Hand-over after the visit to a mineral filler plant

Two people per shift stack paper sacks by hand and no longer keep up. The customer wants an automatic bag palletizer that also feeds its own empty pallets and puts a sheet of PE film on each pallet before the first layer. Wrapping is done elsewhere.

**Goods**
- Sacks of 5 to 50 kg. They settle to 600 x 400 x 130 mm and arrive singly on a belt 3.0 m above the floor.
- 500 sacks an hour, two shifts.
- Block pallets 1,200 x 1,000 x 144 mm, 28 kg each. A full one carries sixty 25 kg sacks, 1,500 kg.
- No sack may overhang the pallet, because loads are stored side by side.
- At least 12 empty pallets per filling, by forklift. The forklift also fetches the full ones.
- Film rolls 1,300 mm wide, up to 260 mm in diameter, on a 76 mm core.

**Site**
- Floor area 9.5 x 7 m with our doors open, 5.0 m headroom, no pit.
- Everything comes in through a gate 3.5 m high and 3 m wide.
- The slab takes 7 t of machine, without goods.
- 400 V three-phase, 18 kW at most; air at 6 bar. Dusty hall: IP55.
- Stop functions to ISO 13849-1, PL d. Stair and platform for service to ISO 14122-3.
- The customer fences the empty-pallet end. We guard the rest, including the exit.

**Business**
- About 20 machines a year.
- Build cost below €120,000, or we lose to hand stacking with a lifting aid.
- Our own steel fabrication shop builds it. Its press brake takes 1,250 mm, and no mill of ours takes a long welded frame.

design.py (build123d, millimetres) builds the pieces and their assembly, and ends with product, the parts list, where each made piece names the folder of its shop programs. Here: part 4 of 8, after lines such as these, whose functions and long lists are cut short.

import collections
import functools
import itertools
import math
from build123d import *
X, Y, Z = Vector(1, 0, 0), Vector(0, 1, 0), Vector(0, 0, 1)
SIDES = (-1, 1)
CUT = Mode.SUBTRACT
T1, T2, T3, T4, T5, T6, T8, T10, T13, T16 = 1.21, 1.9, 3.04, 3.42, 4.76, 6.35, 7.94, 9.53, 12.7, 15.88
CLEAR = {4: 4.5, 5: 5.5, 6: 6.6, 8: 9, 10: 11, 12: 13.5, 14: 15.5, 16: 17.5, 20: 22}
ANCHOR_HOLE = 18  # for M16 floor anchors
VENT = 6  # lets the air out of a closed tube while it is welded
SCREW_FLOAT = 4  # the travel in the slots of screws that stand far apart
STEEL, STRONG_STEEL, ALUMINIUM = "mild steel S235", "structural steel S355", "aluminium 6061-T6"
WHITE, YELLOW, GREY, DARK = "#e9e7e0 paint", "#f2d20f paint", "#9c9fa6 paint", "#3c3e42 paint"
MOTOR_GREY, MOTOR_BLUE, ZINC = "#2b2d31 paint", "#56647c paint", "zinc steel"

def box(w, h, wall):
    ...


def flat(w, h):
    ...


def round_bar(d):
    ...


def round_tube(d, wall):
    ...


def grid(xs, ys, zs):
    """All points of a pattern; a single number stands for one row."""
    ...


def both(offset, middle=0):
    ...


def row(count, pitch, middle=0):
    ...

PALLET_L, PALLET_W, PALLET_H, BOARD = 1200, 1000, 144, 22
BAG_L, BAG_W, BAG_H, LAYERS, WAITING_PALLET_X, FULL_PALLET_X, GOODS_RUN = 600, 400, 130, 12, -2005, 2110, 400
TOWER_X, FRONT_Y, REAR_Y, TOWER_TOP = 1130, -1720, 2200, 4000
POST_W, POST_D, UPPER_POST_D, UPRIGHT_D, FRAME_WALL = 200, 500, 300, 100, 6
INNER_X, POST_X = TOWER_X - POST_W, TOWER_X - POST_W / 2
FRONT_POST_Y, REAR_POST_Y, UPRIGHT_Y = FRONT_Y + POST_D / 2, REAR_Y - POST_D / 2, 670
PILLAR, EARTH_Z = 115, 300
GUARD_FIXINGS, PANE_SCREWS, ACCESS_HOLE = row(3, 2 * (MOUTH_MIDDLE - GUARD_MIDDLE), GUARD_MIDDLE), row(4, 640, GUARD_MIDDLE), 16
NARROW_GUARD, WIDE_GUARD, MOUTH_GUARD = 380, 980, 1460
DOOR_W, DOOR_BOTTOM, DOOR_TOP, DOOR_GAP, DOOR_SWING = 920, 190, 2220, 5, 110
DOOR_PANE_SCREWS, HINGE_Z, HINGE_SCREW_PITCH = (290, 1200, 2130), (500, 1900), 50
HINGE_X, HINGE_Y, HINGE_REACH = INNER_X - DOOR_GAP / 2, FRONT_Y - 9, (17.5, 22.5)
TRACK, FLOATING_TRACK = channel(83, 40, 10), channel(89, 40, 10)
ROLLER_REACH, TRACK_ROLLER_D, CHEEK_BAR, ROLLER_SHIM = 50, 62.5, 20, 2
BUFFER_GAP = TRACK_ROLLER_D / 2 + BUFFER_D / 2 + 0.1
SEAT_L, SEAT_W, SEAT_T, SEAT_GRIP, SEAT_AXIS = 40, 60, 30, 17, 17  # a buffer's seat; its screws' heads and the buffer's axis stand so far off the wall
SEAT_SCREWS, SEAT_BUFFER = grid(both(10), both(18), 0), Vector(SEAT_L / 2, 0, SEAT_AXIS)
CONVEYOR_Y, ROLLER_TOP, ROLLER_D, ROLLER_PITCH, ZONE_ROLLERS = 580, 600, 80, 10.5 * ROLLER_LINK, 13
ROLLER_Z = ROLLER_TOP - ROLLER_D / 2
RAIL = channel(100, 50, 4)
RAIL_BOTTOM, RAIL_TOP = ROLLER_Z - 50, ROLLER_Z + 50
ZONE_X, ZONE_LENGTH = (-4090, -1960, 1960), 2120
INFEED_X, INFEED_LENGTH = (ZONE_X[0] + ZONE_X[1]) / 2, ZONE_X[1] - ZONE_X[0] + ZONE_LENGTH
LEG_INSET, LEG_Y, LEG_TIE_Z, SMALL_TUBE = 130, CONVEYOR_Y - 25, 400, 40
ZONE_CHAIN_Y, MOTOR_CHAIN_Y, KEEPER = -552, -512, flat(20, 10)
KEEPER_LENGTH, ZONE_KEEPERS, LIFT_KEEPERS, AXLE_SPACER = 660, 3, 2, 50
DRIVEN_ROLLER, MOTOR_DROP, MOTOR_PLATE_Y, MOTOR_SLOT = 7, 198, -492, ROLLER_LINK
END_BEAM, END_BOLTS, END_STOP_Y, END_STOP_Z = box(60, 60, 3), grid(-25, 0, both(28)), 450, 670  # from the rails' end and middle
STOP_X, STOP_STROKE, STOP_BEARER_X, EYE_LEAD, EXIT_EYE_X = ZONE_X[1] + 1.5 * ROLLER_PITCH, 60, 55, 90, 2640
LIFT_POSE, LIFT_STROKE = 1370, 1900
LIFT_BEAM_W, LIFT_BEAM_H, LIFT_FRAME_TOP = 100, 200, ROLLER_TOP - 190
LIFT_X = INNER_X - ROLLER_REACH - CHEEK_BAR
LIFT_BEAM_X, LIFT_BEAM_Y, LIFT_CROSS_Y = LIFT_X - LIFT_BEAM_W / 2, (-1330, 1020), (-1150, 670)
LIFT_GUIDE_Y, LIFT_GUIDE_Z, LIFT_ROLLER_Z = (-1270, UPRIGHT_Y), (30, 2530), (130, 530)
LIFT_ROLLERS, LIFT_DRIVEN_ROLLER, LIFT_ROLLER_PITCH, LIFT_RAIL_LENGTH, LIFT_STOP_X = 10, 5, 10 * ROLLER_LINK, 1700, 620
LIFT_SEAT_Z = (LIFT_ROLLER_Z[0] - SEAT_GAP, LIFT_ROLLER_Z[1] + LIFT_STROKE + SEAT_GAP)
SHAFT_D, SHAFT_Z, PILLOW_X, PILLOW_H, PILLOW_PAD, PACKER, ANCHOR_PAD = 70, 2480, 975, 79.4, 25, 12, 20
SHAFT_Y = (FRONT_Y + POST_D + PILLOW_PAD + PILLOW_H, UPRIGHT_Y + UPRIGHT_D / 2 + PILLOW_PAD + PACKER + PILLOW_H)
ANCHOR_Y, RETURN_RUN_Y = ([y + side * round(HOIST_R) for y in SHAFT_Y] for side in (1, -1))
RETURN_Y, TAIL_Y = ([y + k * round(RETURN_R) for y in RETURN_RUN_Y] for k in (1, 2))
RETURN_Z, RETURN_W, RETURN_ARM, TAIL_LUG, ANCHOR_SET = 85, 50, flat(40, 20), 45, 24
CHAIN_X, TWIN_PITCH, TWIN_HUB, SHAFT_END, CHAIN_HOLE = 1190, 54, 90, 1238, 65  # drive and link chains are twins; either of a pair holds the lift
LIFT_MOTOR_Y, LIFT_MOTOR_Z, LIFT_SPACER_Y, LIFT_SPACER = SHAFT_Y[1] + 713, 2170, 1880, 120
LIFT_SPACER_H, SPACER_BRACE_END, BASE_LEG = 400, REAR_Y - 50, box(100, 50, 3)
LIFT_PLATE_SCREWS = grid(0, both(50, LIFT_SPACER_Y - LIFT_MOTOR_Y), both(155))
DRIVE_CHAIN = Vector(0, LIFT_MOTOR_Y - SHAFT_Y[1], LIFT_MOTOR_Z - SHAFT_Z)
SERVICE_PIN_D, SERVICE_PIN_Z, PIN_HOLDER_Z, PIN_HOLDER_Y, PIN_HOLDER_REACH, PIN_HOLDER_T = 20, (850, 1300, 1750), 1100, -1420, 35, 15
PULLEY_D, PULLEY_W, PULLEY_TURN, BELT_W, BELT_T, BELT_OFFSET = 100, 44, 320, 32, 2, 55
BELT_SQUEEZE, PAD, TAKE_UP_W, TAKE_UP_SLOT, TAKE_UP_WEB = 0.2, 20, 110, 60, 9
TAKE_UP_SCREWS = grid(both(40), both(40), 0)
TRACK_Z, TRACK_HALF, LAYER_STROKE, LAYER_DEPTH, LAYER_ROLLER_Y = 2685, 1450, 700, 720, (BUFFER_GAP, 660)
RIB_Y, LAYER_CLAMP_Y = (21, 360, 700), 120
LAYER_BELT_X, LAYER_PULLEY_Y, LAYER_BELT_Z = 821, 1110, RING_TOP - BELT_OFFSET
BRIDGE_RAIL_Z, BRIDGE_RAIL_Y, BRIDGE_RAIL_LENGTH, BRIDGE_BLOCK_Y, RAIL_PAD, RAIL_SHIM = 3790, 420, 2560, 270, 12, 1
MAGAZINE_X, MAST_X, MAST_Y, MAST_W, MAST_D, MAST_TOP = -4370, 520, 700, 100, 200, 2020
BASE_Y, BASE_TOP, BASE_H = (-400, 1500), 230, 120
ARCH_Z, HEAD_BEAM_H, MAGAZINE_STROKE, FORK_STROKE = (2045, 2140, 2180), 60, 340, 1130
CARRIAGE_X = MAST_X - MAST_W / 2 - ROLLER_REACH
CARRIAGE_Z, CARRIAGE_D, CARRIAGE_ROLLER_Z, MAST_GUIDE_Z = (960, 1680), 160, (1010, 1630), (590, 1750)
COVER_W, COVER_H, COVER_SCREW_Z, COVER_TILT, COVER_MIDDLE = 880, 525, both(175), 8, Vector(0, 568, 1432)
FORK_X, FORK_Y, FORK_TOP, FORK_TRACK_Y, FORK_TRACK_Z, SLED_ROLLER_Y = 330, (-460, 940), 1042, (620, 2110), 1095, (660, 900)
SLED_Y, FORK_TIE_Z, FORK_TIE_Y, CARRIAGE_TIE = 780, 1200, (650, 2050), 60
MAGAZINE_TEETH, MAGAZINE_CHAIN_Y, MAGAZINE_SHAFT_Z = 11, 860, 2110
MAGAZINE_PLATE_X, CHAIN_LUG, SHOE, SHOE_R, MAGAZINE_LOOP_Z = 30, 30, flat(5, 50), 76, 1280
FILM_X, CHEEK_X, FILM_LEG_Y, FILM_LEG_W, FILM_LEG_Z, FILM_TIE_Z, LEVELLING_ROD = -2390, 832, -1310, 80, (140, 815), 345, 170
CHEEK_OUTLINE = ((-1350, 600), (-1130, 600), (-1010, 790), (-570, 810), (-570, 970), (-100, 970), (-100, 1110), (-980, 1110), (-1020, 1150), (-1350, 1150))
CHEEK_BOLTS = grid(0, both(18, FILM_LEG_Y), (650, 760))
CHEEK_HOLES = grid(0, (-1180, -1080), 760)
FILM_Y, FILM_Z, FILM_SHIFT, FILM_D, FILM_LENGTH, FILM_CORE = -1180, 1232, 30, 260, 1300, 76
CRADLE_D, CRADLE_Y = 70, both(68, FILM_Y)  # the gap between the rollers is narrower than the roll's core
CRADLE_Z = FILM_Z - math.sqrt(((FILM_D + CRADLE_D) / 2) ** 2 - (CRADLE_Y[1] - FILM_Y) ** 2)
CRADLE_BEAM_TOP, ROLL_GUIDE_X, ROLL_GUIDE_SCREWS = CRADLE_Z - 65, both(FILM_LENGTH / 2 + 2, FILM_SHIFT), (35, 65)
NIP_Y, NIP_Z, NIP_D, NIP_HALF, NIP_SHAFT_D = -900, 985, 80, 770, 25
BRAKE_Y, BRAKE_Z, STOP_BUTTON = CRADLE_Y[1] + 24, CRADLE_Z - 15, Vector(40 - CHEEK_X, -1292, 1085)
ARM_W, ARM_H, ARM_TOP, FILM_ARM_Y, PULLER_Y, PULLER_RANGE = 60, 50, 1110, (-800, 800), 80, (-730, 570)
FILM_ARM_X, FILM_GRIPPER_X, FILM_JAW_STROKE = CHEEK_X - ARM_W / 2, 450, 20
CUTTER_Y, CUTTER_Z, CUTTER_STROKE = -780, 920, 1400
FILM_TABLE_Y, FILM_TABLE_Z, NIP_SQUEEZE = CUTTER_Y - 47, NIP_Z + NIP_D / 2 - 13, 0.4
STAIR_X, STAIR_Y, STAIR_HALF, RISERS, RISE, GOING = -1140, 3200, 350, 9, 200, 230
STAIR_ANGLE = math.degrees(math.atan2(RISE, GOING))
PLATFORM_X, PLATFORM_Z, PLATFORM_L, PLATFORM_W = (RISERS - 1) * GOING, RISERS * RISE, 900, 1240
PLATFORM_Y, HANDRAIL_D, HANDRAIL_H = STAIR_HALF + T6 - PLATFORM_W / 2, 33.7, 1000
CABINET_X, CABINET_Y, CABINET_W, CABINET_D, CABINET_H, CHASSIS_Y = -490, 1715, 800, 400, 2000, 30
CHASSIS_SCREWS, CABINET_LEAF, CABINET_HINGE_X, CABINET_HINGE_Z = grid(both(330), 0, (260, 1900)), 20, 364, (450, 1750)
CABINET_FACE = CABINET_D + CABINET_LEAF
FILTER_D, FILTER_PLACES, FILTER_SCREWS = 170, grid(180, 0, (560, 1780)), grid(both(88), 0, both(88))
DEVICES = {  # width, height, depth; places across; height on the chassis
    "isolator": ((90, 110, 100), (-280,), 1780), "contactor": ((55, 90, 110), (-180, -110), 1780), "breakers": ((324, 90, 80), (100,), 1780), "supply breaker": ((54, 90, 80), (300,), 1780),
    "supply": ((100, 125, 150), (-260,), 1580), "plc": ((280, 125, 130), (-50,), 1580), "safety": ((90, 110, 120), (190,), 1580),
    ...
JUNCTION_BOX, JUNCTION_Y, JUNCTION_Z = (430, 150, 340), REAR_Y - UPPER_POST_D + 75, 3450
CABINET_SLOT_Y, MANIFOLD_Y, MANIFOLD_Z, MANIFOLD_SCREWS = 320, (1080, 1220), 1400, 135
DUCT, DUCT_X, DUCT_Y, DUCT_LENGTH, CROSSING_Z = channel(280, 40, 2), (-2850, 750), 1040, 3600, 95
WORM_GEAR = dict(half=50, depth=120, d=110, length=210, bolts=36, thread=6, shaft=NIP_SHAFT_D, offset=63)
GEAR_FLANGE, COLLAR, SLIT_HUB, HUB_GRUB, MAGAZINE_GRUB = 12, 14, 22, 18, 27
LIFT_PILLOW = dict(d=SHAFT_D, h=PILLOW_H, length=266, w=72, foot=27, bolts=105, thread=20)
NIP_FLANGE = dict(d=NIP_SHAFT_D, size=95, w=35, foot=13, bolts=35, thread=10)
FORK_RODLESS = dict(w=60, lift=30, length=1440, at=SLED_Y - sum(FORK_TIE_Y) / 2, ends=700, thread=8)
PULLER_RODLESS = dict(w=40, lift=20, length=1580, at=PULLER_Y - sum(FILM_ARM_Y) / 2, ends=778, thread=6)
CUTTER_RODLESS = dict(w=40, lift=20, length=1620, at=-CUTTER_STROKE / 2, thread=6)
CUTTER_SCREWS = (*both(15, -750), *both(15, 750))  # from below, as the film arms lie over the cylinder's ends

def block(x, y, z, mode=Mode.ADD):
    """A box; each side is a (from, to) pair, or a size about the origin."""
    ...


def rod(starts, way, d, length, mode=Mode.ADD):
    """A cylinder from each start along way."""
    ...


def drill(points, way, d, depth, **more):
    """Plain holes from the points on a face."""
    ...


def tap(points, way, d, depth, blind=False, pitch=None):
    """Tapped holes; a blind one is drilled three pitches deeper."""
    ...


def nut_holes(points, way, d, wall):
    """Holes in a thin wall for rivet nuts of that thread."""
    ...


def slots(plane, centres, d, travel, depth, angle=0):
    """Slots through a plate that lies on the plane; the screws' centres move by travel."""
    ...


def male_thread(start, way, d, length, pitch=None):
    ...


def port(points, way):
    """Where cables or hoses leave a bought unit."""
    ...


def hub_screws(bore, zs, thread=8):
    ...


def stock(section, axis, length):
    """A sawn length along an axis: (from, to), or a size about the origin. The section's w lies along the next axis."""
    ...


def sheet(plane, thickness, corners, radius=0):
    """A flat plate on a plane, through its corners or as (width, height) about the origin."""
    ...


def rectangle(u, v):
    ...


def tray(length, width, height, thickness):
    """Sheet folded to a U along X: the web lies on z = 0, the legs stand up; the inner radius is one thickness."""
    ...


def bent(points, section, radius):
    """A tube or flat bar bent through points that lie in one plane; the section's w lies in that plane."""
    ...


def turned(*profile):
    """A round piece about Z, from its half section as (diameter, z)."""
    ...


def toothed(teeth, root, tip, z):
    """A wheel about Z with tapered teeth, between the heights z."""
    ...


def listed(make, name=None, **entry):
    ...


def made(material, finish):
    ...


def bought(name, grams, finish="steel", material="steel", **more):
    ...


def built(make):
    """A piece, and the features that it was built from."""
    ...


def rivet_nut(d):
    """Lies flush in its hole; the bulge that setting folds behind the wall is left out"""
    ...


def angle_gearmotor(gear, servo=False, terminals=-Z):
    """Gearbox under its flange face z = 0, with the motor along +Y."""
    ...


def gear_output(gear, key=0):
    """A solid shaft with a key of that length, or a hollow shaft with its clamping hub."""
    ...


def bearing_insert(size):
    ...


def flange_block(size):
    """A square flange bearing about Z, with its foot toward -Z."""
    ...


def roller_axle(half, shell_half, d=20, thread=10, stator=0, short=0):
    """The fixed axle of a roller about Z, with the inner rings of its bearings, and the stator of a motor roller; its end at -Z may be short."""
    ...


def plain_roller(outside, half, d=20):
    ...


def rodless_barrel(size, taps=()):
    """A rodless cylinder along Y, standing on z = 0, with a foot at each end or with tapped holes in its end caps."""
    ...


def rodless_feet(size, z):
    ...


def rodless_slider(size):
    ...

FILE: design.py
@made(STEEL, YELLOW)
def make_chain_lug():
    with BuildPart() as lug:
        stock(flat(CHAIN_LUG, 100), "Y", (MAST_Y - 10 - MAGAZINE_CHAIN_Y, 50))
        tap([Z * CHAIN_LUG / 2], -Z, 20, CHAIN_LUG)
    return lug.part


@made(STRONG_STEEL, YELLOW)
def make_fork_track():
    with BuildPart() as track:
        stock(TRACK, "Y", FORK_TRACK_Y[1] - FORK_TRACK_Y[0])
        tap(grid(0, both(SLED_ROLLER_Y[1] + FORK_STROKE + BUFFER_GAP - sum(FORK_TRACK_Y) / 2), 0), X, 8, TRACK["wall"])
    return track.part


COVER_UP, COVER_BACK = Z.rotate(Axis.X, -COVER_TILT), Y.rotate(Axis.X, -COVER_TILT)


@made(STEEL, YELLOW)
def make_cover_wedge():
    """On a cheek's front edge, it carries the leaning cover."""
    with BuildPart() as wedge:
        low, top = (COVER_MIDDLE + COVER_UP * reach for reach in both(COVER_SCREW_Z[1] + 25))
        back = MAST_Y - CARRIAGE_D / 2
        sheet(Plane.YZ.offset(-T13 / 2), T13, ((low.Y, low.Z), (low.Y + 30, low.Z), (back, low.Z + 80), (back, top.Z), (top.Y, top.Z)))
        tap([COVER_MIDDLE + COVER_UP * reach for reach in COVER_SCREW_Z], COVER_BACK, 6, 14, blind=True)
    return wedge.part


@made(STEEL, "#f7e600 paint")
def make_carriage_cover():
    with BuildPart() as cover:
        tray(COVER_H, COVER_W, 40, T2)
        drill(grid(COVER_SCREW_Z, both(CARRIAGE_X - CHEEK_BAR / 2), 0), Z, CLEAR[6], T2)
    return cover.part


@made(STRONG_STEEL, YELLOW)
def make_fork():
    with BuildPart() as fork:
        stock(box(50, 100, 8), "Y", FORK_Y)
    return fork.part


@made(STEEL, YELLOW)
def make_fork_tip():
    """A wedge of 60 degrees, which finds the pallet's opening."""
    with BuildPart() as tip:
        half, straight = 22.5, 20
        nose = -straight - half / math.tan(math.radians(30))
        bent([(0, 0, half), (0, -straight, half), (0, nose, 0), (0, -straight, -half), (0, 0, -half)], flat(5, 80), 10)
    return tip.part


SLED_X = CARRIAGE_X - CHEEK_BAR - ROLLER_REACH


@made(STEEL, YELLOW)
def make_sled_cheek():
    with BuildPart() as cheek:
        stock(flat(100, CHEEK_BAR), "Y", SLED_ROLLER_Y[1] - SLED_ROLLER_Y[0] + 70)
        tap(grid(CHEEK_BAR / 2, [y - SLED_Y for y in SLED_ROLLER_Y], FORK_TRACK_Z - FORK_TOP - 50), -X, 16, CHEEK_BAR)
    return cheek.part


SLED_TOP = FORK_TIE_Z - FORK_RODLESS["w"] - FORK_RODLESS["lift"]


@made(STEEL, YELLOW)
def make_sled_plate():
    with BuildPart() as plate:
        stock(flat(120, 12), "X", 2 * (SLED_X - CHEEK_BAR))
        drill(grid(0, both(25), 6), -Z, CLEAR[8], 12)
    return plate.part


FORK_CYLINDER = "rodless air cylinder 40 x 1130, 6 bar, with end cushions and reed switches"


@bought(FORK_CYLINDER, 7200, "aluminium", "aluminium")
def make_fork_cylinder():
    return rodless_barrel(FORK_RODLESS)


@bought(FORK_CYLINDER, 900, "aluminium", "aluminium")
def make_fork_slider():
    return rodless_slider(FORK_RODLESS)


# ---------------------------------------------------------------- Film unit

@made(STEEL, WHITE)
def make_levelling_foot():
    with BuildPart() as foot:
        sheet(Plane.XY, T13, rectangle(both(55), (-60, 110)), 10)
        tap([(0, 0, 0)], Z, 20, T13)
        drill([Y * 80], Z, ANCHOR_HOLE, T13)
    return foot.part


def make_levelling_rod():
    with BuildPart() as stud:
        turned((0, -LEVELLING_ROD), (18.8, -LEVELLING_ROD), (20, 0.6 - LEVELLING_ROD), (20, 0), (0, 0))
    return stud.part


listed(make_levelling_rod, bought=f"ROD M20x{LEVELLING_ROD}", finish=ZINC)


@made(STEEL, WHITE)
def make_leg_plug():
    with BuildPart() as plug:
        sheet(Plane.XY, T13, (FILM_LEG_W, FILM_LEG_W), 8)
        tap([(0, 0, 0)], Z, 20, T13)
    return plug.part


@made(STEEL, WHITE)
def make_film_front_leg():
    with BuildPart() as leg:
        stock(box(FILM_LEG_W, FILM_LEG_W, 5), "Z", (FILM_LEG_Z[0] + T13, FILM_LEG_Z[1]))
        nut_holes([p + Vector(FILM_LEG_W / 2, -FILM_LEG_Y, 0) for p in CHEEK_BOLTS], -X, 10, 5)
    return leg.part


@made(STEEL, WHITE)
def make_film_rear_leg():
    with BuildPart() as leg:
        stock(box(ARM_W, ARM_W, 3), "Z", (FILM_LEG_Z[0] + T13, ARM_TOP - ARM_H))
    return leg.part


@made(STEEL, WHITE)
def make_film_tie():
    with BuildPart() as tie:
        stock(box(SMALL_TUBE, SMALL_TUBE, 3), "X", 2 * (CHEEK_X - FILM_LEG_W))
    return tie.part


PRESSURE_Z = NIP_Z + (NIP_D + CRADLE_D) / 2 - NIP_SQUEEZE


def film_cheek():
    sheet(Plane.YZ, T8, CHEEK_OUTLINE, 8)
    block((0, T8), (-700, -670), (860, 980), CUT)
    drill(CHEEK_BOLTS + grid(0, CRADLE_Y, CRADLE_Z) + grid(0, NIP_Y, PRESSURE_Z), X, CLEAR[10], T8)
    drill([(0, NIP_Y, NIP_Z)], X, NIP_SHAFT_D + 7, T8)
    drill(CHEEK_HOLES, X, 36, T8)


@made(STEEL, WHITE)
def make_left_cheek():
    with BuildPart() as cheek:
        film_cheek()
        tap(grid(0, both(NIP_FLANGE["bolts"], NIP_Y), both(NIP_FLANGE["bolts"], NIP_Z)), X, 10, T8)
        tap([(0, BRAKE_Y, BRAKE_Z)], X, 10, T8)
    return cheek.part


@made(STEEL, WHITE)
def make_right_cheek():
    with BuildPart() as cheek:
        film_cheek()
        drill(grid(0, both(WORM_GEAR["bolts"], NIP_Y), both(WORM_GEAR["bolts"], NIP_Z)), X, CLEAR[6], T8)
    return cheek.part


@made(STEEL, WHITE)
def make_cradle_beam():
    with BuildPart() as beam:
        stock(box(200, 80, 3), "X", 2 * CHEEK_X)
        nut_holes(grid([x + side * reach for side, x in zip(SIDES, ROLL_GUIDE_X) for reach in ROLL_GUIDE_SCREWS], 0, 40), -Z, 6, 3)
    return beam.part


@made(STEEL, WHITE)
def make_roll_guide():
    """Stands between the cradle rollers at an end of the roll, which it keeps within the blade's stroke; its last hole suits a shorter roll"""
    with BuildPart() as guide:
        bent([(115, 0, 3), (3, 0, 3), (3, 0, 135)], flat(6, 50), 15)
        drill(grid((*ROLL_GUIDE_SCREWS, 95), 0, 6), -Z, CLEAR[6], 6)
    return guide.part


@made(STEEL, WHITE)
def make_cutter_beam():
    """Two holes place the cylinder's left end, and two slots take its right one"""
    with BuildPart() as beam:
        stock(box(50, 50, 3), "X", 2 * CHEEK_X)
        drill(grid(CUTTER_SCREWS[:2], 0, 25), -Z, CLEAR[6], 3)
        slots(Plane.XY.offset(25), grid(CUTTER_SCREWS[2:], 0, 0), CLEAR[6], SCREW_FLOAT, -3)
        drill(grid(CUTTER_SCREWS, 0, -25), Z, ACCESS_HOLE, 3)
    return beam.part


@made(STEEL, WHITE)
def make_film_table():
    """Carries the film from the nip to the blade, where the grippers fetch it."""
    with BuildPart() as table:
        stock(box(40, 20, 2), "X", 2 * CHEEK_X)
        drill([Z * -10], Z, VENT, 2)
    return table.part


@made(STEEL, WHITE)
def make_film_arm():
    with BuildPart() as arm:
        stock(box(ARM_H, ARM_W, 3), "Y", FILM_ARM_Y[1] - FILM_ARM_Y[0])
        nut_holes(rodless_feet(PULLER_RODLESS, ARM_H / 2), -Z, 6, 3)
    return arm.part


@made(STEEL, WHITE)
def make_film_rear_beam():
    with BuildPart() as beam:
        stock(box(ARM_W, ARM_H, 3), "X", 2 * (CHEEK_X - ARM_W))
    return beam.part


@made(STEEL, WHITE)
def make_button_tab():
    with BuildPart() as tab:
        sheet(Plane.XZ, T5, (80, 110))
        tap(grid(0, 0, both(44)), -Y, 6, T5)
    return tab.part


@bought("emergency stop button 24 V with two break contacts, in a box 68 x 68 x 53 with gland, IP65", 210, "red plastic", "PA6")
def make_stop_button():
    with BuildPart() as button:
        sheet(Plane.XY, 53, (68, 68), 6)
        block(30, 106, (0, 5))
        turned((0, 53), (30, 53), (30, 66), (50, 66), (50, 76), (36, 84), (0, 84))
        rod((20, -34, 30), -Y, 16, 14)
        drill(grid(0, both(44), 0), Z, CLEAR[6], 5)
        port([(20, -48, 30)], -Y)
    return button.part


@bought("star knob M10 with nylon pressure tip", 90, "black plastic", "PA6")
def make_brake_knob():
    """Its tip drags on the end of the rear cradle roller; a nut locks the setting."""
    with BuildPart() as knob:
        toothed(6, 22, 32, (16, 36))
        male_thread((0, 0, 16), -Z, 10, 16 + T8 + 12)
    return knob.part


CRADLE_ROLLER = "conveyor roller 70 x 1640, sealed bearings"
PRESSURE_ROLLER = "rubber-covered roller 70 x 1540, sealed bearings"


@bought(CRADLE_ROLLER, 4000)
def make_cradle_axle():
    return roller_axle(CHEEK_X, CHEEK_X - 12)


@bought(CRADLE_ROLLER, 5600, "#c8ced6 paint")
def make_cradle_roller():
    return plain_roller(CRADLE_D, CHEEK_X - 12)


@bought(PRESSURE_ROLLER, 4000)
def make_pressure_axle():
    return roller_axle(CHEEK_X, NIP_HALF)


@bought(PRESSURE_ROLLER, 5200, "black rubber", "rubber")
def make_pressure_roller():
    return plain_roller(CRADLE_D, NIP_HALF)


@made(STEEL, GREY)
def make_nip_tube():
    with BuildPart() as tube:
        stock(round_tube(NIP_D, 3), "Z", 2 * NIP_HALF - 6)
    return tube.part


@made(STEEL, GREY)
def make_nip_disc():
    with BuildPart() as disc:
        turned((0, -20), (44, -20), (45, -19.5), (45, 0), (NIP_D, 0), (NIP_D, 3), (NIP_D - 6.4, 3), (NIP_D - 6.4, 8), (NIP_D - 8.4, 9), (0, 9))
        drill([Z * -20], Z, NIP_SHAFT_D + 0.03, 29, ream=True)
        tap([(22.5, 0, -11)], -X, 8, 12)
    return disc.part


@made(STEEL, "steel")
def make_nip_shaft():
    """Bright bar h9, oiled and unpainted."""
    with BuildPart() as shaft:
        stock(round_bar(NIP_SHAFT_D), "X", (-CHEEK_X - T8 - NIP_FLANGE["w"] - COLLAR, CHEEK_X + T8 + WORM_GEAR["depth"] + SLIT_HUB))
    return shaft.part


NIP_BEARING = "flange bearing UCF205, sealed, with set screw"


@bought(NIP_BEARING, 680, WHITE, "cast iron")
def make_nip_bearing():
    return flange_block(NIP_FLANGE)


@bought(NIP_BEARING, 120)
def make_nip_bearing_ring():
    return bearing_insert(NIP_FLANGE)


FILM_MOTOR = "worm geared motor 400 V 0.18 kW, 20:1, 17 Nm, IP55, hollow shaft with clamping hub and thermal protector"


@bought(FILM_MOTOR, 6500, MOTOR_GREY)
def make_film_motor():
    return angle_gearmotor(WORM_GEAR)


@bought(FILM_MOTOR, 600)
def make_film_motor_shaft():
    return gear_output(WORM_GEAR)


PULLER_CYLINDER = "rodless air cylinder 25 x 1300, 6 bar, with reed switches"
CUTTER_CYLINDER = "rodless air cylinder 25 x 1400, 6 bar, with reed switches"


@bought(PULLER_CYLINDER, 3600, "#b9b8ae paint", "aluminium")
def make_puller_cylinder():
    return rodless_barrel(PULLER_RODLESS)


@bought(PULLER_CYLINDER, 350, "aluminium", "aluminium")
def make_puller_slider():
    return rodless_slider(PULLER_RODLESS)


@bought(CUTTER_CYLINDER, 3700, "aluminium", "aluminium")
def make_cutter_cylinder():
    return rodless_barrel(CUTTER_RODLESS, CUTTER_SCREWS)


@bought(CUTTER_CYLINDER, 350, "aluminium", "aluminium")
def make_cutter_slider():
    return rodless_slider(CUTTER_RODLESS)


PULLER_Z = ARM_TOP + PULLER_RODLESS["w"] + PULLER_RODLESS["lift"]


@made(ALUMINIUM, WHITE)
def make_puller_bar():
    with BuildPart() as bar:
        stock(flat(100, 12), "X", 2 * CHEEK_X)
        drill(grid(both(FILM_ARM_X), both(25), 6) + grid(both(FILM_GRIPPER_X), both(25), 6), -Z, CLEAR[6], 12)
    return bar.part


FILM_GRIPPER = "air clamping cylinder 25 x 20, 6 bar, with one fixed and one moving jaw, rubber faced"
FILM_JAW_Z = FILM_TABLE_Z + 10 - 3 - PULLER_Z  # the fixed jaw's face lies 3 under the table's


@bought(FILM_GRIPPER, 800, "aluminium", "aluminium")
def make_film_gripper():
    """At the end of the puller's stroke its nose lies under the cut edge, and the nip feeds the film up its ramp."""
    with BuildPart() as gripper:
        face, low = FILM_JAW_Z, FILM_JAW_Z - 14
        block(50, 80, (low, 0))
        sheet(Plane.YZ.offset(-30), 60, ((-40, low), (-40, face), (-130, face), (-150, face - 9), (-150, low)))
        block(20.1, (-40, -7.9), (face, face + 12 + FILM_JAW_STROKE), CUT)
        rod((0, -15, face), Z, 12.1, 70, CUT)
        rod((0, -15, face + 60), Z, 25.1, 10 + FILM_JAW_STROKE, CUT)
        tap(grid(0, both(25), 0), -Z, 6, 14)
        port([(0, 40, -30)], Y)
    return gripper.part


@bought(FILM_GRIPPER, 250, "aluminium", "aluminium")
def make_film_jaw():
    with BuildPart() as jaw:
        face = FILM_JAW_Z
        sheet(Plane.YZ.offset(-30), 60, ((-41, face), (-41, face + 12), (-150, face + 12), (-150, face + 8), (-130, face)))
        block(20, (-41, -8), (face, face + 12))
        rod((0, -15, face), Z, 12, 70)
        rod((0, -15, face + 60), Z, 25, 10)
    return jaw.part


CUTTER_TOP = CUTTER_Z + CUTTER_RODLESS["w"] + CUTTER_RODLESS["lift"]
HOLDER_H = 16
BLADE_SCREWS = grid(both(10), 0, HOLDER_H / 2)


@made(ALUMINIUM, "aluminium")
def make_blade_holder():
    with BuildPart() as holder:
        stock(flat(20, HOLDER_H), "X", 80)
        drill(grid(both(25), 0, HOLDER_H / 2), -Z, CLEAR[6], HOLDER_H)
        tap([p - Vector(0, 10, HOLDER_H / 2) for p in BLADE_SCREWS], Y, 5, 20)
    return holder.part


BLADE_EDGE, BLADE_BEVEL = ((20, 30), (-20, 70)), 20


@made("stainless steel 420", "stainless steel")
def make_blade():
    with BuildPart() as blade:
        sheet(Plane.XY, T2, ((-20, 0), (20, 0), *BLADE_EDGE))
        drill([Vector(p.X, p.Z, 0) for p in BLADE_SCREWS], Z, CLEAR[5], T2)
        start, end = (Vector(*p) for p in BLADE_EDGE)
        edge = Plane(start, x_dir=end - start, z_dir=Z)
        split(bisect_by=Plane(edge.location * Rot(BLADE_BEVEL, 0, 0)), keep=Keep.BOTTOM)
    return blade.part


# ---------------------------------------------------------------- Stair and platform; their own X runs from the first step's nose

SLOPE = RISE / GOING
STRINGER_OUTLINE = ((-60, T8), (230, T8), (PLATFORM_X, PLATFORM_X * SLOPE - 190), (PLATFORM_X, PLATFORM_Z), (PLATFORM_X - 60, PLATFORM_Z), (-60, RISE))
POST_PLACES, PLATFORM_POST_X, PLATFORM_POST_Y = (150, PLATFORM_X / 2, PLATFORM_X - 130), PLATFORM_L / 2 - 120, PLATFORM_W / 2 - T6 - 15
STRINGER_HOLE_DROP, TREAD_DRAINS, TREAD_D = 90, both(200), GOING + 10  # the treads overlap, to ISO 14122-3
HANDRAIL_L, HANDRAIL_WALL, KNEE_DROP = round(PLATFORM_X / math.cos(math.radians(STAIR_ANGLE))) + 200, 2.6, 340
STAIR_RAIL = ((HANDRAIL_L, 0, 0), (0, 0, 0), (0, 0, -KNEE_DROP), (HANDRAIL_L - 300, 0, -KNEE_DROP))
RAIL_X, RAIL_Y = both(PLATFORM_L / 2 - 5 + HANDRAIL_D / 2, PLATFORM_L / 2), both(PLATFORM_W / 2 - T6 + HANDRAIL_D / 2, PLATFORM_Y)
PLATFORM_RAIL = ((0, RAIL_Y[1], 0), *grid(RAIL_X[1], RAIL_Y[::-1], 0), *grid(RAIL_X[0], (RAIL_Y[0], -STAIR_HALF - 100), 0))


@made(STEEL, DARK)
def make_stringer():
    """Built lying along X; it stands at STAIR_ANGLE. The posts cover the holes by which it is held for chamfering"""
    with BuildPart() as stringer:
        corners = [Vector(*p).rotate(Axis.Z, -STAIR_ANGLE) for p in STRINGER_OUTLINE]
        sheet(Plane.XZ.offset(-T6 / 2), T6, [(p.X, p.Y) for p in corners])
        drill([Vector(x, -T6 / 2, RISE + x * SLOPE - STRINGER_HOLE_DROP).rotate(Axis.Y, STAIR_ANGLE) for x in POST_PLACES], Y, CLEAR[6], T6)
    return stringer.part


@made(STEEL, DARK)
def make_tread():
    with BuildPart() as tread:
        tray(2 * STAIR_HALF, TREAD_D, 35, T3)
        drill(grid(TREAD_DRAINS, 0, 0), Z, CLEAR[6], T3)
    return tread.part


@made(STEEL, DARK)
def make_platform():
    """Four posts cover the holes by which it is held for chamfering"""
    with BuildPart() as deck:
        tray(PLATFORM_W, PLATFORM_L, 80, T5)
        drill(grid(both(PLATFORM_POST_Y), both(PLATFORM_POST_X), 0), Z, CLEAR[6], T5)
    return deck.part


@made(STEEL, DARK)
def make_platform_bearer():
    with BuildPart() as bearer:
        stock(box(50, 50, 3), "X", PLATFORM_L - 24)
    return bearer.part


@made(STEEL, DARK)
def make_platform_leg():
    with BuildPart() as leg:
        stock(box(50, 50, 3), "Z", (T8, PLATFORM_Z - T5 - 50))
    return leg.part


@made(STEEL, DARK)
def make_stair_foot():
    with BuildPart() as foot:
        sheet(Plane.XY, T8, (330, 110), 6)
        drill(grid(both(125), 30, 0), Z, ANCHOR_HOLE, T8)
    return foot.part


@made(STEEL, DARK)
def make_handrail_post():
    with BuildPart() as post:
        stock(box(30, 30, 3), "Z", (-110, HANDRAIL_H + 10))
    return post.part


@made(STEEL, "#6c6e72 paint")
def make_stair_handrail():
    """Handrail and knee rail in one loop, built lying along X."""
    with BuildPart() as rail:
        bent(STAIR_RAIL, round_tube(HANDRAIL_D, HANDRAIL_WALL), 70)
    return rail.part


@made(STEEL, "#6c6e72 paint")
def make_platform_rail():
    """Runs round the platform, and leaves a gap for the stair."""
    with BuildPart() as rail:
        bent(PLATFORM_RAIL, round_tube(HANDRAIL_D, HANDRAIL_WALL), 70)
    return rail.part


@made(STEEL, DARK)
def make_toe_plate():
    """Stands on the deck inside the posts, 100 high (ISO 14122-3)"""
    with BuildPart() as plate:
        (near, far), (front, rear) = both(PLATFORM_L / 2 - 36.5, PLATFORM_L / 2), both(PLATFORM_W / 2 - T6 - 31.5, PLATFORM_Y)
        bent([(10, rear, 50), (far, rear, 50), (far, front, 50), (near, front, 50), (near, -STAIR_HALF - 20, 50)], flat(3, 100), 20)
    return plate.part


@made(STEEL, "#6c6e72 paint")
def make_rail_cap():
    with BuildPart() as cap:
        rod((0, 0, 0), Z, HANDRAIL_D, T3)
        drill([(0, 0, 0)], Z, VENT, T3)
    return cap.part


# ---------------------------------------------------------------- Controls and air supply

CABINET_HINGE_SCREWS = [z for middle in CABINET_HINGE_Z for z in both(HINGE_SCREW_PITCH / 2, middle)]


@bought("steel enclosure 800 x 2000 x 400 for two doors, with plinth, gland plate and earth stud, IP55", 84000, "#8f9297 paint")
def make_cabinet():
    """Its sealed gland plates are drawn as the slots that they close"""
    with BuildPart() as cabinet:
        block(CABINET_W, (0, CABINET_D), (0, CABINET_H))
        block(CABINET_W, (0, CABINET_FACE), (200, CABINET_H))
        block(CABINET_W - 4, (2, CABINET_D - 10), (200, CABINET_H - 2), CUT)
        block(CABINET_W - 4, (2, CABINET_D - 2), (2, 198), CUT)
        block(CABINET_W - 96, (CABINET_D - 10, CABINET_D), (230, CABINET_H - 35), CUT)
        block(2 * CABINET_HINGE_X + DOOR_GAP, (CABINET_D, CABINET_FACE), (210, CABINET_H - 15), CUT)
        block(CABINET_W - 120, both(30, CABINET_SLOT_Y), (100, CABINET_H), CUT)
        block(CABINET_W - 120, (0, 2), both(25, CROSSING_Z), CUT)
        rod([p + Y * 2 for p in CHASSIS_SCREWS], Y, 24, CHASSIS_Y - 2)
        tap([p + Y * CHASSIS_Y for p in CHASSIS_SCREWS], -Y, 8, 20)
        tap(grid(both(CABINET_HINGE_X + HINGE_REACH[1]), CABINET_FACE, CABINET_HINGE_SCREWS), -Y, 6, 12)
        rod((2 - CABINET_W / 2, 200, 300), X, 8, 25)
        port([(27 - CABINET_W / 2, 200, 300)], X)
    return cabinet.part


def device_places(kind):
    _, across, height = DEVICES[kind]
    return grid(across, 0, height)


def device_screws(kind):
    return [p + Z * z for p in device_places(kind) for z in both(DEVICES[kind][0][1] / 2 + 10)]


@made(STEEL, "#b9bcc0 paint")
def make_chassis():
    """It hangs on its upper screws; the lower ones sit in upright slots"""
    with BuildPart() as chassis:
        sheet(Plane.XZ.offset(-T5), T5, rectangle(both(350), (240, 1930)), 5)
        drill(CHASSIS_SCREWS[1::2], Y, CLEAR[8], T5)
        slots(Plane.XZ.offset(-T5), [(p.X, p.Z) for p in CHASSIS_SCREWS[::2]], CLEAR[8], SCREW_FLOAT, T5, 90)
        tap([p for kind in DEVICES for p in device_screws(kind)], Y, 5, T5)
    return chassis.part


ISOLATOR, = device_places("isolator")
HANDLE_SCREWS = grid(both(26), 0, 0)


def cabinet_leaf(side):
    """A folded leaf with its face at y = 0; the foam seal on its edge lies on the enclosure's frame."""
    edge, inner = CABINET_HINGE_X - DOOR_GAP / 2, 2
    block((side * inner, side * edge), (-CABINET_LEAF, 0), (214, CABINET_H - 19))
    block((side * (inner + 20), side * (edge - 24)), (-CABINET_LEAF, -T2), (238, CABINET_H - 43), CUT)
    tap(grid(side * (CABINET_HINGE_X - HINGE_REACH[0]), 0, CABINET_HINGE_SCREWS), -Y, 6, 12)
    rod((side * (edge - 50), -T2, 350), -Y, 8, 15)
    port([(side * (edge - 50), -T2 - 15, 350)], -Y)


@bought("enclosure door, left, folded, with foam seal, three-point lock and earth stud, cut out to order, IP55", 12000, "#8f9297 paint")
def make_cabinet_door():
    with BuildPart() as door:
        cabinet_leaf(-1)
        block((-62, -28), (0, 12), (1020, 1180))
        block((-55, -35), (12, 22), (1050, 1170))
        drill([ISOLATOR + p for p in HANDLE_SCREWS], -Y, CLEAR[6], T2)
        drill([ISOLATOR], -Y, 22.5, T2)
    return door.part


@bought("enclosure door, right, folded, with foam seal, lip and earth stud, cut out to order, IP55", 11000, "#8f9297 paint")
def make_cabinet_fan_door():
    """The left door seals on its lip, and holds it shut."""
    with BuildPart() as door:
        cabinet_leaf(1)
        block((-14, 20), (-CABINET_LEAF - 4, -CABINET_LEAF), (234, CABINET_H - 39))
        drill([p + q for p in FILTER_PLACES for q in FILTER_SCREWS], -Y, CLEAR[6], T2)
        drill(FILTER_PLACES, -Y, FILTER_D + 2, T2)
    return door.part


def filter_frame(depth):
    """A louvre in front of y = 0, and a duct behind it."""
    block(204, (0, 5), 204)
    block(150, (0, 20), 150)
    rod((0, 0, 0), -Y, FILTER_D, depth)
    rod((0, 0, 0), -Y, FILTER_D - 8, depth, CUT)
    for z in row(7, 18):
        block(120, (0, 20), both(5, z), CUT)
    drill(FILTER_SCREWS, Y, CLEAR[6], 5)


@bought("filter fan 24 V 20 W, 105 m3/h, IP55", 1100, "#8f9297 plastic", "ABS")
def make_filter_fan():
    with BuildPart() as fan:
        filter_frame(45)
        rod((0, -15, 0), -Y, 70, 30)
        block(FILTER_D - 4, (-45, -40), 10)
        port([Y * -45], -Y)
    return fan.part


@bought("outlet filter 204 x 204, IP55", 350, "#8f9297 plastic", "ABS")
def make_outlet_filter():
    with BuildPart() as outlet:
        filter_frame(20)
    return outlet.part


def device(kind, ribs, shaft=0):
    """A control unit on its back plate, with terminals above and below, and its modules or fins in front."""
    w, h, d = DEVICES[kind][0]
    with BuildPart() as unit:
        block(min(w, 60), (0, 3), h + 36)
        block(w, (0, 0.6 * d), h)
        block(w, (0, d), 0.7 * h)
        for x in row(ribs, w / (ribs + 1)):
            block(both(1, x), (d - 4, d), 0.7 * h, CUT)
        drill(grid(0, 0, both(h / 2 + 10)), Y, CLEAR[5], 3)
        port(grid(row(ribs + 1, w / (ribs + 1)), d, both(h / 4)), Y)
        if shaft:
            block(8, (0, shaft), 8)
    return unit.part


@bought("main isolator 400 V 63 A with 40 A fuses and extension shaft", 1000, "#505358 plastic", "PA6")
def make_isolator():
    return device("isolator", 2, CABINET_D - CHASSIS_Y - T5)


@bought("door handle for the main isolator, red, for three padlocks, IP65", 120, "red plastic", "PA6")
def make_isolator_handle():
    """It couples to the isolator's shaft as the door shuts."""
    with BuildPart() as handle:
        block(68, (0, 5), 68)
        rod((0, -25, 0), Y, 22, 25)
        rod((0, 0, 0), Y, 36, 20)
        block(14, (20, 40), 70)
        block(13, (-25, 2), 8.4, CUT)
        drill(HANDLE_SCREWS, Y, CLEAR[6], 5)
    return handle.part


@bought("six circuit breakers 400 V on a busbar: one of 20 A, five of 13 A", 2400, "#d9d9d4 plastic", "PA6")
def make_breakers():
    return device("breakers", 5)


@bought("circuit breaker 400 V 4 A", 350, "#d9d9d4 plastic", "PA6")
def make_supply_breaker():
    return device("supply breaker", 1)


@bought("safety contactor 400 V 40 A, coil 24 V", 900, "#505358 plastic", "PA6")
def make_contactor():
    return device("contactor", 2)


@bought("power supply 400 V to 24 V 20 A, with four outputs, each electronically fused at 5 A", 2000, "aluminium", "aluminium")
def make_power_supply():
    return device("supply", 3)


@bought("PLC 24 V with motion control, fieldbus, inputs and outputs", 1800, "#4d5a63 plastic", "PC")
def make_controller():
    return device("plc", 6)


@bought("safety controller 24 V, category 3, PL d", 500, "yellow plastic", "PC")
def make_safety_controller():
    return device("safety", 3)


@bought("servo drive 400 V 6 A, 18 A peak, with fieldbus, safe torque off, brake output, chopper and DC link terminals", 3200, "#33363a plastic", "PC")
def make_servo_drive():
    return device("servo", 2)


@bought("inverter 400 V 7.5 kW 16 A, with fieldbus, safe torque off, encoder input, brake output and chopper", 5500, "#33363a plastic", "PC")
def make_hoist_inverter():
    return device("hoist", 3)


@bought("inverter 400 V 1.5 kW 4 A, with fieldbus, safe torque off, encoder input, brake output and chopper", 1200, "#33363a plastic", "PC")
def make_inverter():
    return device("inverter", 2)


@bought("braking resistor 100 ohm, 1 kW, 5 kW for 12 s, with thermal switch", 2400, "aluminium", "aluminium")
def make_braking_resistor():
    return device("resistor", 8)


@bought("terminal strip 400 V with earth bar", 1500, "#a9adb2 plastic", "PA6")
def make_terminal_strip():
    return device("terminals", 20)


def junction_screws(x):
    return grid(x, both(40), both(JUNCTION_BOX[2] / 2 + 15))


@bought("junction box 430 x 340 x 150 with terminals, glands and wall lugs, IP66", 7000, "#c3cbe0 paint")
def make_junction_box():
    with BuildPart() as case:
        w, d, h = JUNCTION_BOX
        block((0, w), d, h)
        block((2, w - 2), d - 4, h - 4, CUT)
        block((8, w - 8), (-d / 2 - 6, -d / 2), h - 16)
        block((0, 5), 110, h + 60)
        for side in SIDES:
            rod(grid(row(4, 70, w / 2 + 45), 0, side * h / 2), Z * side, 32, 22)
            port(grid(row(4, 70, w / 2 + 45), 0, side * (h / 2 + 22)), Z * side)
        drill(junction_screws(0), X, CLEAR[8], 5)
    return case.part


@bought("air service unit G1/2: shut-off valve, monitored twin dump valve 24 V PL e, filter-regulator with gauge and pressure switch", 3100, "#45484d paint", "aluminium")
def make_air_unit():
    """Hangs on a wall at x = 0; the air enters from +Y through a G1/2 port (ISO 228)."""
    with BuildPart() as unit:
        block((-5, 0), 220, (10, 50))
        block((-75, -5), 160, 66)
        rod((-42, -40, -150), Z, 52, 250)
        rod((-42, 45, 0), Z, 36, 85)
        rod((-75, -40, 0), -X, 50, 25)
        rod((-42, 80, 0), Y, 32, 60)
        block((-52, -32), (105, 200), (12, 22))
        rod((-42, 140, 0), -Y, 20.96, 16, CUT)
        drill(grid(-5, both(95), 30), X, CLEAR[6], 5)
        port([(-42, 140, 0)], Y)
        port(grid(row(4, -14, -41), -80, -20), -Y)
    return unit.part

@made(STEEL, DARK)
def make_floor_duct():
    with BuildPart() as duct:
        stock(DUCT, "X", DUCT_LENGTH)
        drill(grid(both(DUCT_LENGTH / 2 - 200), DUCT["w"] / 2 - 20, 0), Z, CLEAR[10], DUCT["wall"])
    return duct.part


@made(STEEL, GREY)
def make_panel_bracket():
    with BuildPart() as bracket:
        stock(flat(6, 100), "X", NARROW_GUARD)
        tap(grid(both(145), -3, 0), Y, 6, 6)
    return bracket.part


@bought("operator panel 24 V, 10 inch touch screen with emergency stop, IP65", 3500, "#1f2124 plastic", "PC")
def make_operator_panel():
    with BuildPart() as panel:
        block(260, (-70, 0), 340)
        block(320, (-5, 0), 40)
        block(220, (-70, -67), (-40, 140), CUT)
        rod((70, -70, -105), -Y, 44, 30)
        rod(grid((-80, -25), -70, -105), -Y, 26, 10)
        drill(grid(both(145), -5, 0), Y, CLEAR[6], 5)
        port(grid((0, 70), -35, -170), -Z)
    return panel.part


# ---------------------------------------------------------------- Goods

@bought("block pallet 1200 x 1000, EN 13698-2", 28000, "#d9a169 paint", "pine", prop=True)
def make_pallet():
    with BuildPart() as pallet:
        xs, ys = row(3, (PALLET_L - 145) / 2), row(3, (PALLET_W - 100) / 2)
        for y in ys:
            block(PALLET_L, both(50, y), (0, BOARD))
        with Locations(*grid(xs, ys, 0)):
            block(145, 100, (BOARD, PALLET_H - 2 * BOARD))
        for x in xs:
            block(both(72.5, x), PALLET_W, (PALLET_H - 2 * BOARD, PALLET_H - BOARD))
        for y in row(7, (PALLET_W - 100) / 6):
            block(PALLET_L, both(50, y), (PALLET_H - BOARD, PALLET_H))
    return pallet.part


@bought("layer of five filled bags 600 x 400, 25 kg each", 125000, "#cfdde6 plastic", "HDPE", prop=True)
def make_bag_layer():
    with BuildPart() as bag:
        Box(BAG_L + 6, BAG_W + 6, BAG_H, align=(Align.CENTER, Align.CENTER, Align.MIN))
        fillet(bag.edges(), 50)
    with BuildPart() as layer:
        with Locations(*grid(both(BAG_L / 2), (BAG_W - PALLET_W) / 2, 0)):
            add(bag.part)
        with Locations(*(Pos(x, (PALLET_W - BAG_L) / 2) * Rot(0, 0, 90) for x in row(3, BAG_W))):
            add(bag.part)
    return layer.part


@bought("roll of PE film 1300 wide on a 76 mm core", 58000, "#e2e6f2 plastic", "HDPE", prop=True)
def make_film_roll():
    with BuildPart() as roll:
        half = FILM_LENGTH / 2
        turned((FILM_CORE, -half), (FILM_D - 10, -half), (FILM_D, 5 - half), (FILM_D, half - 5), (FILM_D - 10, half), (FILM_CORE, half))
    return roll.part


# ---------------------------------------------------------------- Putting it together

Station = collections.namedtuple("Station", "group place body label")
Copy = collections.namedtuple("Copy", "name make place body group low high")
Port = collections.namedtuple("Port", "body at way")
SIGN = {"left": -1, "right": 1, "front": -1, "rear": 1}
COPIES, JOINS, ORDER = [], [], []


def at(point, z=Z, x=None):
    """The place of a piece whose own Z (and X) point these ways."""
    return Plane(point, x_dir=x or (X if abs(z.X) < 0.9 else Y), z_dir=z).location


def each(points, z=Z, x=None):
    return [at(p, z, x) for p in points]


def mirrored(x, y, z, x_dir=None):
    """Places at -x and +x, with their own Z pointing outward."""
    return [at(p, X * side, x_dir) for side in SIDES for p in grid(side * x, y, z)]


def on(places, points, z=Z):
    return [place * at(p, z) for place in places for p in points]


def turn(angle):
    return Rot(0, 0, angle)


def heading(place, way):
    return Vector((place * Pos(way)).position - place.position)


def within(stations, place=Pos(), body=None, **labelled):
    """The same bench, seen from another origin, or from several that are told apart by a label."""
    return [Station(s.group, s.place * p, (body or s.body).format(label or s.label), label or s.label) for s in stations for label, p in (labelled or {"": place}).items()]


def unit(name, stations, way=Z, travel=300, body=None, welded=False):
    """A bench on which pieces are put together, to go in as one from way. On a welder's bench, all that touches is welded."""
    return [s._replace(body=(body or s.body).format(s.label), group=dict(
        name=f"{name} {s.label}".strip(), into=s.group, way=heading(s.place, way), travel=travel, welded=welded, steps=[], copies=[], last=[])) for s in stations]


def add_step(group, step):
    if not group["steps"] and group["into"]:
        add_step(group["into"], {"group": group["name"], "steps": group["steps"]})
        add_step(group["into"], {"put": ["@" + group["name"]], "from": [round(v, 4) for v in group["way"]], "travel": group["travel"]})
    group["steps"].append(step)


def touching(a, b):
    overlaps = sorted(min(p, q) - max(r, s) for p, q, r, s in zip(a.high, b.high, a.low, b.low))
    return overlaps[0] > -0.3 and overlaps[1] > 1 and (a.place * built(a.make)[0]).distance_to(b.place * built(b.make)[0]) < 0.3


@functools.cache
def corners_of(make):
    size = built(make)[0].bounding_box()
    return grid(*zip(size.min, size.max))


def put(stations, make, places=(Pos(),), way=Z, travel=None, body=None, join=None, together=False, singly=False):
    """Copies of a piece at each station, and the steps that bring them in from way, which is given in the piece's own axes.

    together: in one step with the piece before, as parts of one bought unit. join: (kind, piece) for the copies that they touch.
    """
    shapes = []
    for station in stations:
        group, steps = station.group, {}
        for n, place in enumerate(places(SIGN[station.label]) if callable(places) else places, 1):
            place = station.place * place
            corners = [tuple((place * Pos(p)).position) for p in corners_of(make)]
            name = f"{make.piece}-{1 + sum(c.make is make for c in COPIES)}"
            copy = Copy(name, make, place, (body or station.body).format(station.label, n), group, [*map(min, zip(*corners))], [*map(max, zip(*corners))])
            if join:
                JOINS.extend([name, c.name, join[0]] for c in COPIES if c.make is join[1] and c.body == copy.body and touching(copy, c))
            elif group["welded"]:
                JOINS.extend([name, c.name, "weld"] for c in group["copies"] if touching(copy, c))
            COPIES.append(copy)
            group["copies"].append(copy)
            shapes.append(place * built(make)[0])
            if together:
                centre = Vector(copy.low) + Vector(copy.high)
                min(group["last"], key=lambda last: (last[0] - centre).length)[1]["put"].append(name)
            elif way is None:
                add_step(group, {"put": [name], "in_place": "wound"})
            else:
                direction = tuple(round(v, 4) for v in heading(place, way))
                key = name if singly else direction
                if key not in steps:
                    reach = [p.dot(way) for p in corners_of(make)]
                    steps[key] = {"put": [], "from": list(direction), "travel": travel or min(round(max(reach) - min(reach)), 150) + 10}
                    add_step(group, steps[key])
                steps[key]["put"].append(name)
                group["last"] = [last for last in group["last"] if last[2] is make] + [(Vector(copy.low) + Vector(copy.high), steps[key], make)]
    return shapes


def set_nuts(d, unused=()):
    """A rivet nut in each hole that waits for one, as the last step on the bench of its welded and painted frame; the holes of the unused copies stay open as vents."""
    seats = [(host, [at(f["at"], -f["way"]) for f in built(host.make)[1] if f.get("nut") == d]) for host in COPIES if host.name not in unused]
    return [shape for host, places in seats for shape in put([Station(host.group, host.place, host.body, "")], rivet_nut(d), places, join=("crimp", host.make))]


def copies(make, body=None):
    return [c.name for c in COPIES if c.make is make and body in (None, c.body)]


def one(make, body=None):
    return copies(make, body)[0]


def port_of(make, copy=0, number=0):
    owner = [c for c in COPIES if c.make is make][copy]
    feature = [f for f in built(make)[1] if f["kind"] == "port"][number]
    return Port(owner.body, (owner.place * Pos(feature["at"])).position, heading(owner.place, feature["way"]))


def cable(d, start, *moves, finish="black rubber"):
    """Runs from a port in straight lengths with round corners.

    A move is (axis, coordinate), with the radius of the corner at its end if that is a wide one. A body's name hands the corners that follow to that body.
    """
    body, corners = start.body, [(start.body, start.at, 0)]
    for move in ((start.way, start.at.dot(start.way) + 3.5 * d), *moves):
        if isinstance(move, str):
            body = move
            continue
        axis, to, radius = (*move, 4 * d)[:3]
        last = corners[-1][1]
        if abs(to - last.dot(axis)) > 0.01:
            if len(corners) > 1 and (last - corners[-2][1]).cross(axis).length < 0.01:
                corners.pop()
            corners.append((body, last + axis * (to - last.dot(axis)), radius))
    for k in range(len(corners) - 3, 0, -1):
        if (corners[k + 1][1] - corners[k][1]).length < 4 * d:  # too short for two bends
            corners[k:k + 2] = [(corners[k][0], (corners[k][1] + corners[k + 1][1]) / 2, corners[k][2])]
    legs = [b[1] - a[1] for a, b in zip(corners, corners[1:])]
    room = [leg.length * (0.99 if k in (0, len(legs) - 1) else 0.495) for k, leg in enumerate(legs)]
    ways = [leg.normalized() for leg in legs]
    through = [(start.body, start.at, ways[0])]
    for k, (body, point, radius) in enumerate(corners[1:-1]):
        radius = min(radius, room[k], room[k + 1])
        through += [(body, point - ways[k] * radius, ways[k]), (body, point + ways[k + 1] * radius, ways[k + 1])]
    through.append((*corners[-1][:2], ways[-1]))
    return {"d": d, "finish": finish, "through": [[body, [round(v, 1) for v in point], [round(v, 3) for v in way]] for body, point, way in through]}


if __name__ == "__main__":
    floor = [Station(dict(name="", into=None, welded=False, steps=ORDER, copies=[], last=[]), Pos(), "frame", "")]

    infeed = unit("infeed conveyor", within(floor, Pos(INFEED_X, 0)), travel=900)
    outfeed = unit("exit conveyor", within(floor, Pos(ZONE_X[2], 0)), travel=900)
    infeed_frame, exit_frame = unit("infeed frame", infeed, welded=True), unit("exit frame", outfeed, welded=True)
    legs = [s for x in (0, *both(INFEED_LENGTH / 2 - LEG_INSET)) for s in within(infeed_frame, Pos(x, 0))]
    legs += [s for x in both(ZONE_LENGTH / 2 - LEG_INSET) for s in within(exit_frame, Pos(x, 0))]
    rail_places = [at((0, side * CONVEYOR_Y, ROLLER_Z), -Y * side) for side in SIDES]
    lower_frame = unit("lower storey", floor, travel=2900, welded=True)
    lift = unit("lift carriage", within(floor, Pos(0, 0, LIFT_POSE), "lift"), travel=1500)
    lift_frame = unit("lift frame", lift, welded=True)

    def conveyor_stations(infeed_bench, exit_bench, lift_bench, shift, lift_shift):
        return (within(infeed_bench, magazine=Pos(ZONE_X[0] - INFEED_X, 0) * turn(180) * Pos(shift, 0), film=Pos(ZONE_X[1] - INFEED_X + shift, 0))
                + within(exit_bench, exit=Pos(shift, 0)) + within(lift_bench, lift=Pos(lift_shift, 0)))

    def eye_stations(infeed_bench, exit_bench, lift_bench):
        """Each photo eye faces a block of the pallet that stands in its zone."""
        return (within(infeed_bench, magazine=Pos(MAGAZINE_X - INFEED_X, 0), film=Pos(STOP_X - EYE_LEAD - INFEED_X, 0))
                + within(exit_bench, exit=Pos(EXIT_EYE_X - ZONE_X[2], 0)) + within(lift_bench, lift=Pos(LIFT_STOP_X - EYE_LEAD, 0)))

    zone_xs, lift_xs = row(ZONE_ROLLERS, ROLLER_PITCH), row(LIFT_ROLLERS, LIFT_ROLLER_PITCH)
    *zones, lift_zone = conveyor_stations(infeed, outfeed, lift, 0, 0)
    end_places = dict(infeed=Pos(-INFEED_LENGTH / 2, 0, ROLLER_Z) * turn(180), exit=Pos(ZONE_LENGTH / 2, 0, ROLLER_Z))
    conveyor_ends = within(infeed, infeed=end_places["infeed"]) + within(outfeed, exit=end_places["exit"])
    end_stops = unit("end stop", conveyor_ends, X, 80, welded=True)
    drive_frames = conveyor_stations(infeed_frame, exit_frame, lift_frame, zone_xs[DRIVEN_ROLLER], lift_xs[LIFT_DRIVEN_ROLLER])
    conveyor_drives = conveyor_stations(infeed, outfeed, lift, zone_xs[DRIVEN_ROLLER], lift_xs[LIFT_DRIVEN_ROLLER])
    stop_frames = within(infeed_frame, film=Pos(STOP_X - INFEED_X, 0)) + within(lift_frame, lift=Pos(LIFT_STOP_X, 0))
    pallet_stops = within(infeed, film=Pos(STOP_X - INFEED_X, 0)) + within(lift, lift=Pos(LIFT_STOP_X, 0))
    eye_frames, conveyor_eyes = eye_stations(infeed_frame, exit_frame, lift_frame), eye_stations(infeed, outfeed, lift)
    bearer_z, motor_z = RAIL_BOTTOM - SMALL_TUBE / 2, ROLLER_Z - MOTOR_DROP
    conveyor_motor, motor_sprocket = at((0, MOTOR_PLATE_Y + T8, motor_z), -Y), at((0, MOTOR_CHAIN_Y, motor_z), -Y)

    def grubs(places, bore, z):
        return [place * at((-bore / 2 - 10, 0, z), -X) for place in places]

    def collar_grubs(places, size):
        return grubs(places, size["d"], (size["w"] + COLLAR) / 2)

    def hollow_shaft_screw(place, gear):
        return on([place], hub_screws(gear["shaft"], -gear["depth"] - SLIT_HUB / 2), Y)

    def cross_pins(places, z=0):
        return on(places, [Z * z], X)

    def behind_take_up(depth):
        return each([p - Z * (PAD + depth) for p in TAKE_UP_SCREWS], -Z)

    def roller_screws(xs, side, inset=0):
        return each(grid(xs, side * (CONVEYOR_Y - inset), ROLLER_Z), Y * side)

    def keepers(count):
        return each(grid(row(count, KEEPER_LENGTH), ZONE_CHAIN_Y, both((RAIL["w"] - KEEPER["h"]) / 2 - RAIL["wall"], ROLLER_Z)))

    def keeper_screws(xs):
        return [at(p, Z * side) for side in SIDES for p in grid(xs, ZONE_CHAIN_Y, ROLLER_Z + side * RAIL["w"] / 2)]

    def end_bolts(reach, outward=1):
        return [at(p + Y * side * reach, Y * side * outward) for side in SIDES for p in END_BOLTS]

    def seat_screws(seats):
        return on(seats, [p + Z * SEAT_GRIP for p in SEAT_SCREWS])

    def seat_buffers(seats):
        return on(seats, [SEAT_BUFFER], X)

    def guide_seats(guides, z, facing):
        return [guide * at((0, TRACK["wall"], z), Y, facing) for guide in guides]

    def shimmed(rails):
        return [p * Pos(0, 0, -RAIL_SHIM - RAIL_PAD / 2) for p in rails]

    post_places = [Pos(side * POST_X, y) * turn(angle) for y, angle in ((FRONT_POST_Y, 0), (REAR_POST_Y, 180)) for side in SIDES]
    guide_places = [Pos(side * INNER_X, y) * turn(90 * side) for side in SIDES for y in LIFT_GUIDE_Y]
    lift_seats = guide_seats(guide_places, LIFT_SEAT_Z[0], Z) + guide_seats(guide_places, LIFT_SEAT_Z[1], -Z)
    anchor_points = grid(both(LIFT_BEAM_X), ANCHOR_Y, LIFT_FRAME_TOP + ANCHOR_PAD)
    return_places = [Pos(0, y) * turn(90 - 90 * side) for side in SIDES for y in RETURN_Y]
    return_sprockets = on(return_places, [(LIFT_BEAM_X, 0, RETURN_Z)], X)
    pin_holders = ([Pos(side * INNER_X, PIN_HOLDER_Y, PIN_HOLDER_Z) * turn(90 + 90 * side) for side in SIDES]
                   + each(grid(both(INNER_X + 45), UPRIGHT_Y - UPRIGHT_D / 2, PIN_HOLDER_Z), Z, -Y))
    lift_rollers = mirrored(LIFT_X + CHEEK_BAR, LIFT_GUIDE_Y, LIFT_ROLLER_Z)
    front_shaft = unit("lift shaft", within(floor, body="{} lift shaft", front=Pos(0, SHAFT_Y[0], SHAFT_Z)), Y)
    rear_shaft = unit("lift shaft", within(floor, body="{} lift shaft", rear=Pos(0, SHAFT_Y[1], SHAFT_Z)), Y)
    shaft_ends = within(floor, body="{} lift shaft", front=Pos(0, SHAFT_Y[0], SHAFT_Z), rear=Pos(0, SHAFT_Y[1], SHAFT_Z))
    lift_pillows = [at((side * PILLOW_X, 0, 0), X * side, -Z * side) for side in SIDES]
    pillow_bolts = on(lift_pillows, grid(both(LIFT_PILLOW["bolts"]), LIFT_PILLOW["foot"] - PILLOW_H, 0), Y)
    hoist_sprockets = [at((side * LIFT_BEAM_X, 0, 0), -X * side, Y) for side in SIDES]
    drive_sprocket, link_sprocket = at((-CHAIN_X, 0, 0), -X, Y), at((CHAIN_X, 0, 0), X, -Y)
    panel_x, lift_plate_x = -TOWER_X - T3, -TOWER_X - LIFT_SPACER
    spacer_braces = grid(-TOWER_X - BASE_LEG["w"] / 2, SPACER_BRACE_END - BASE_TOP, both((LIFT_SPACER_H + BASE_LEG["h"]) / 2, LIFT_MOTOR_Z))
    panel_manifolds = each(grid(-TOWER_X, MANIFOLD_Y, MANIFOLD_Z), X, -Y)
    lift_drive = unit("lift drive", within(floor, Pos(0, LIFT_MOTOR_Y, LIFT_MOTOR_Z)), -X)
    motor_mount = unit("lift motor mount", lift_drive, welded=True)
    plate_screws = [p + Vector(lift_plate_x - T16, LIFT_MOTOR_Y, LIFT_MOTOR_Z) for p in LIFT_PLATE_SCREWS]
    cover_place = at((panel_x - PILLAR, SHAFT_Y[1], SHAFT_Z), -X, DRIVE_CHAIN.normalized())
    chain_cover = unit("chain cover", within(floor, cover_place), -X, 850, welded=True)
    link_cover = unit("link cover", within(floor, Pos(TOWER_X + PILLAR, 0)), X, 150, welded=True)

    layer_unit = unit("layer unit", floor, travel=400)
    layer_frame = unit("layer frame", layer_unit, welded=True)
    layer_plates = unit("layer plate", within(layer_unit, body="{} layer plate", front=turn(180), rear=turn(0)), Y, 1500)
    layer_decks = unit("layer deck", layer_plates, welded=True)
    belt_back = Vector(PULLEY_D / 2 + BELT_T, LAYER_CLAMP_Y, LAYER_BELT_Z)
    layer_clamps = within(layer_unit, body="{} layer plate", front=turn(180) * Pos(belt_back - X * LAYER_BELT_X), rear=Pos(belt_back + X * LAYER_BELT_X))
    layer_rollers = mirrored(LIFT_X + CHEEK_BAR, LAYER_ROLLER_Y, TRACK_Z)
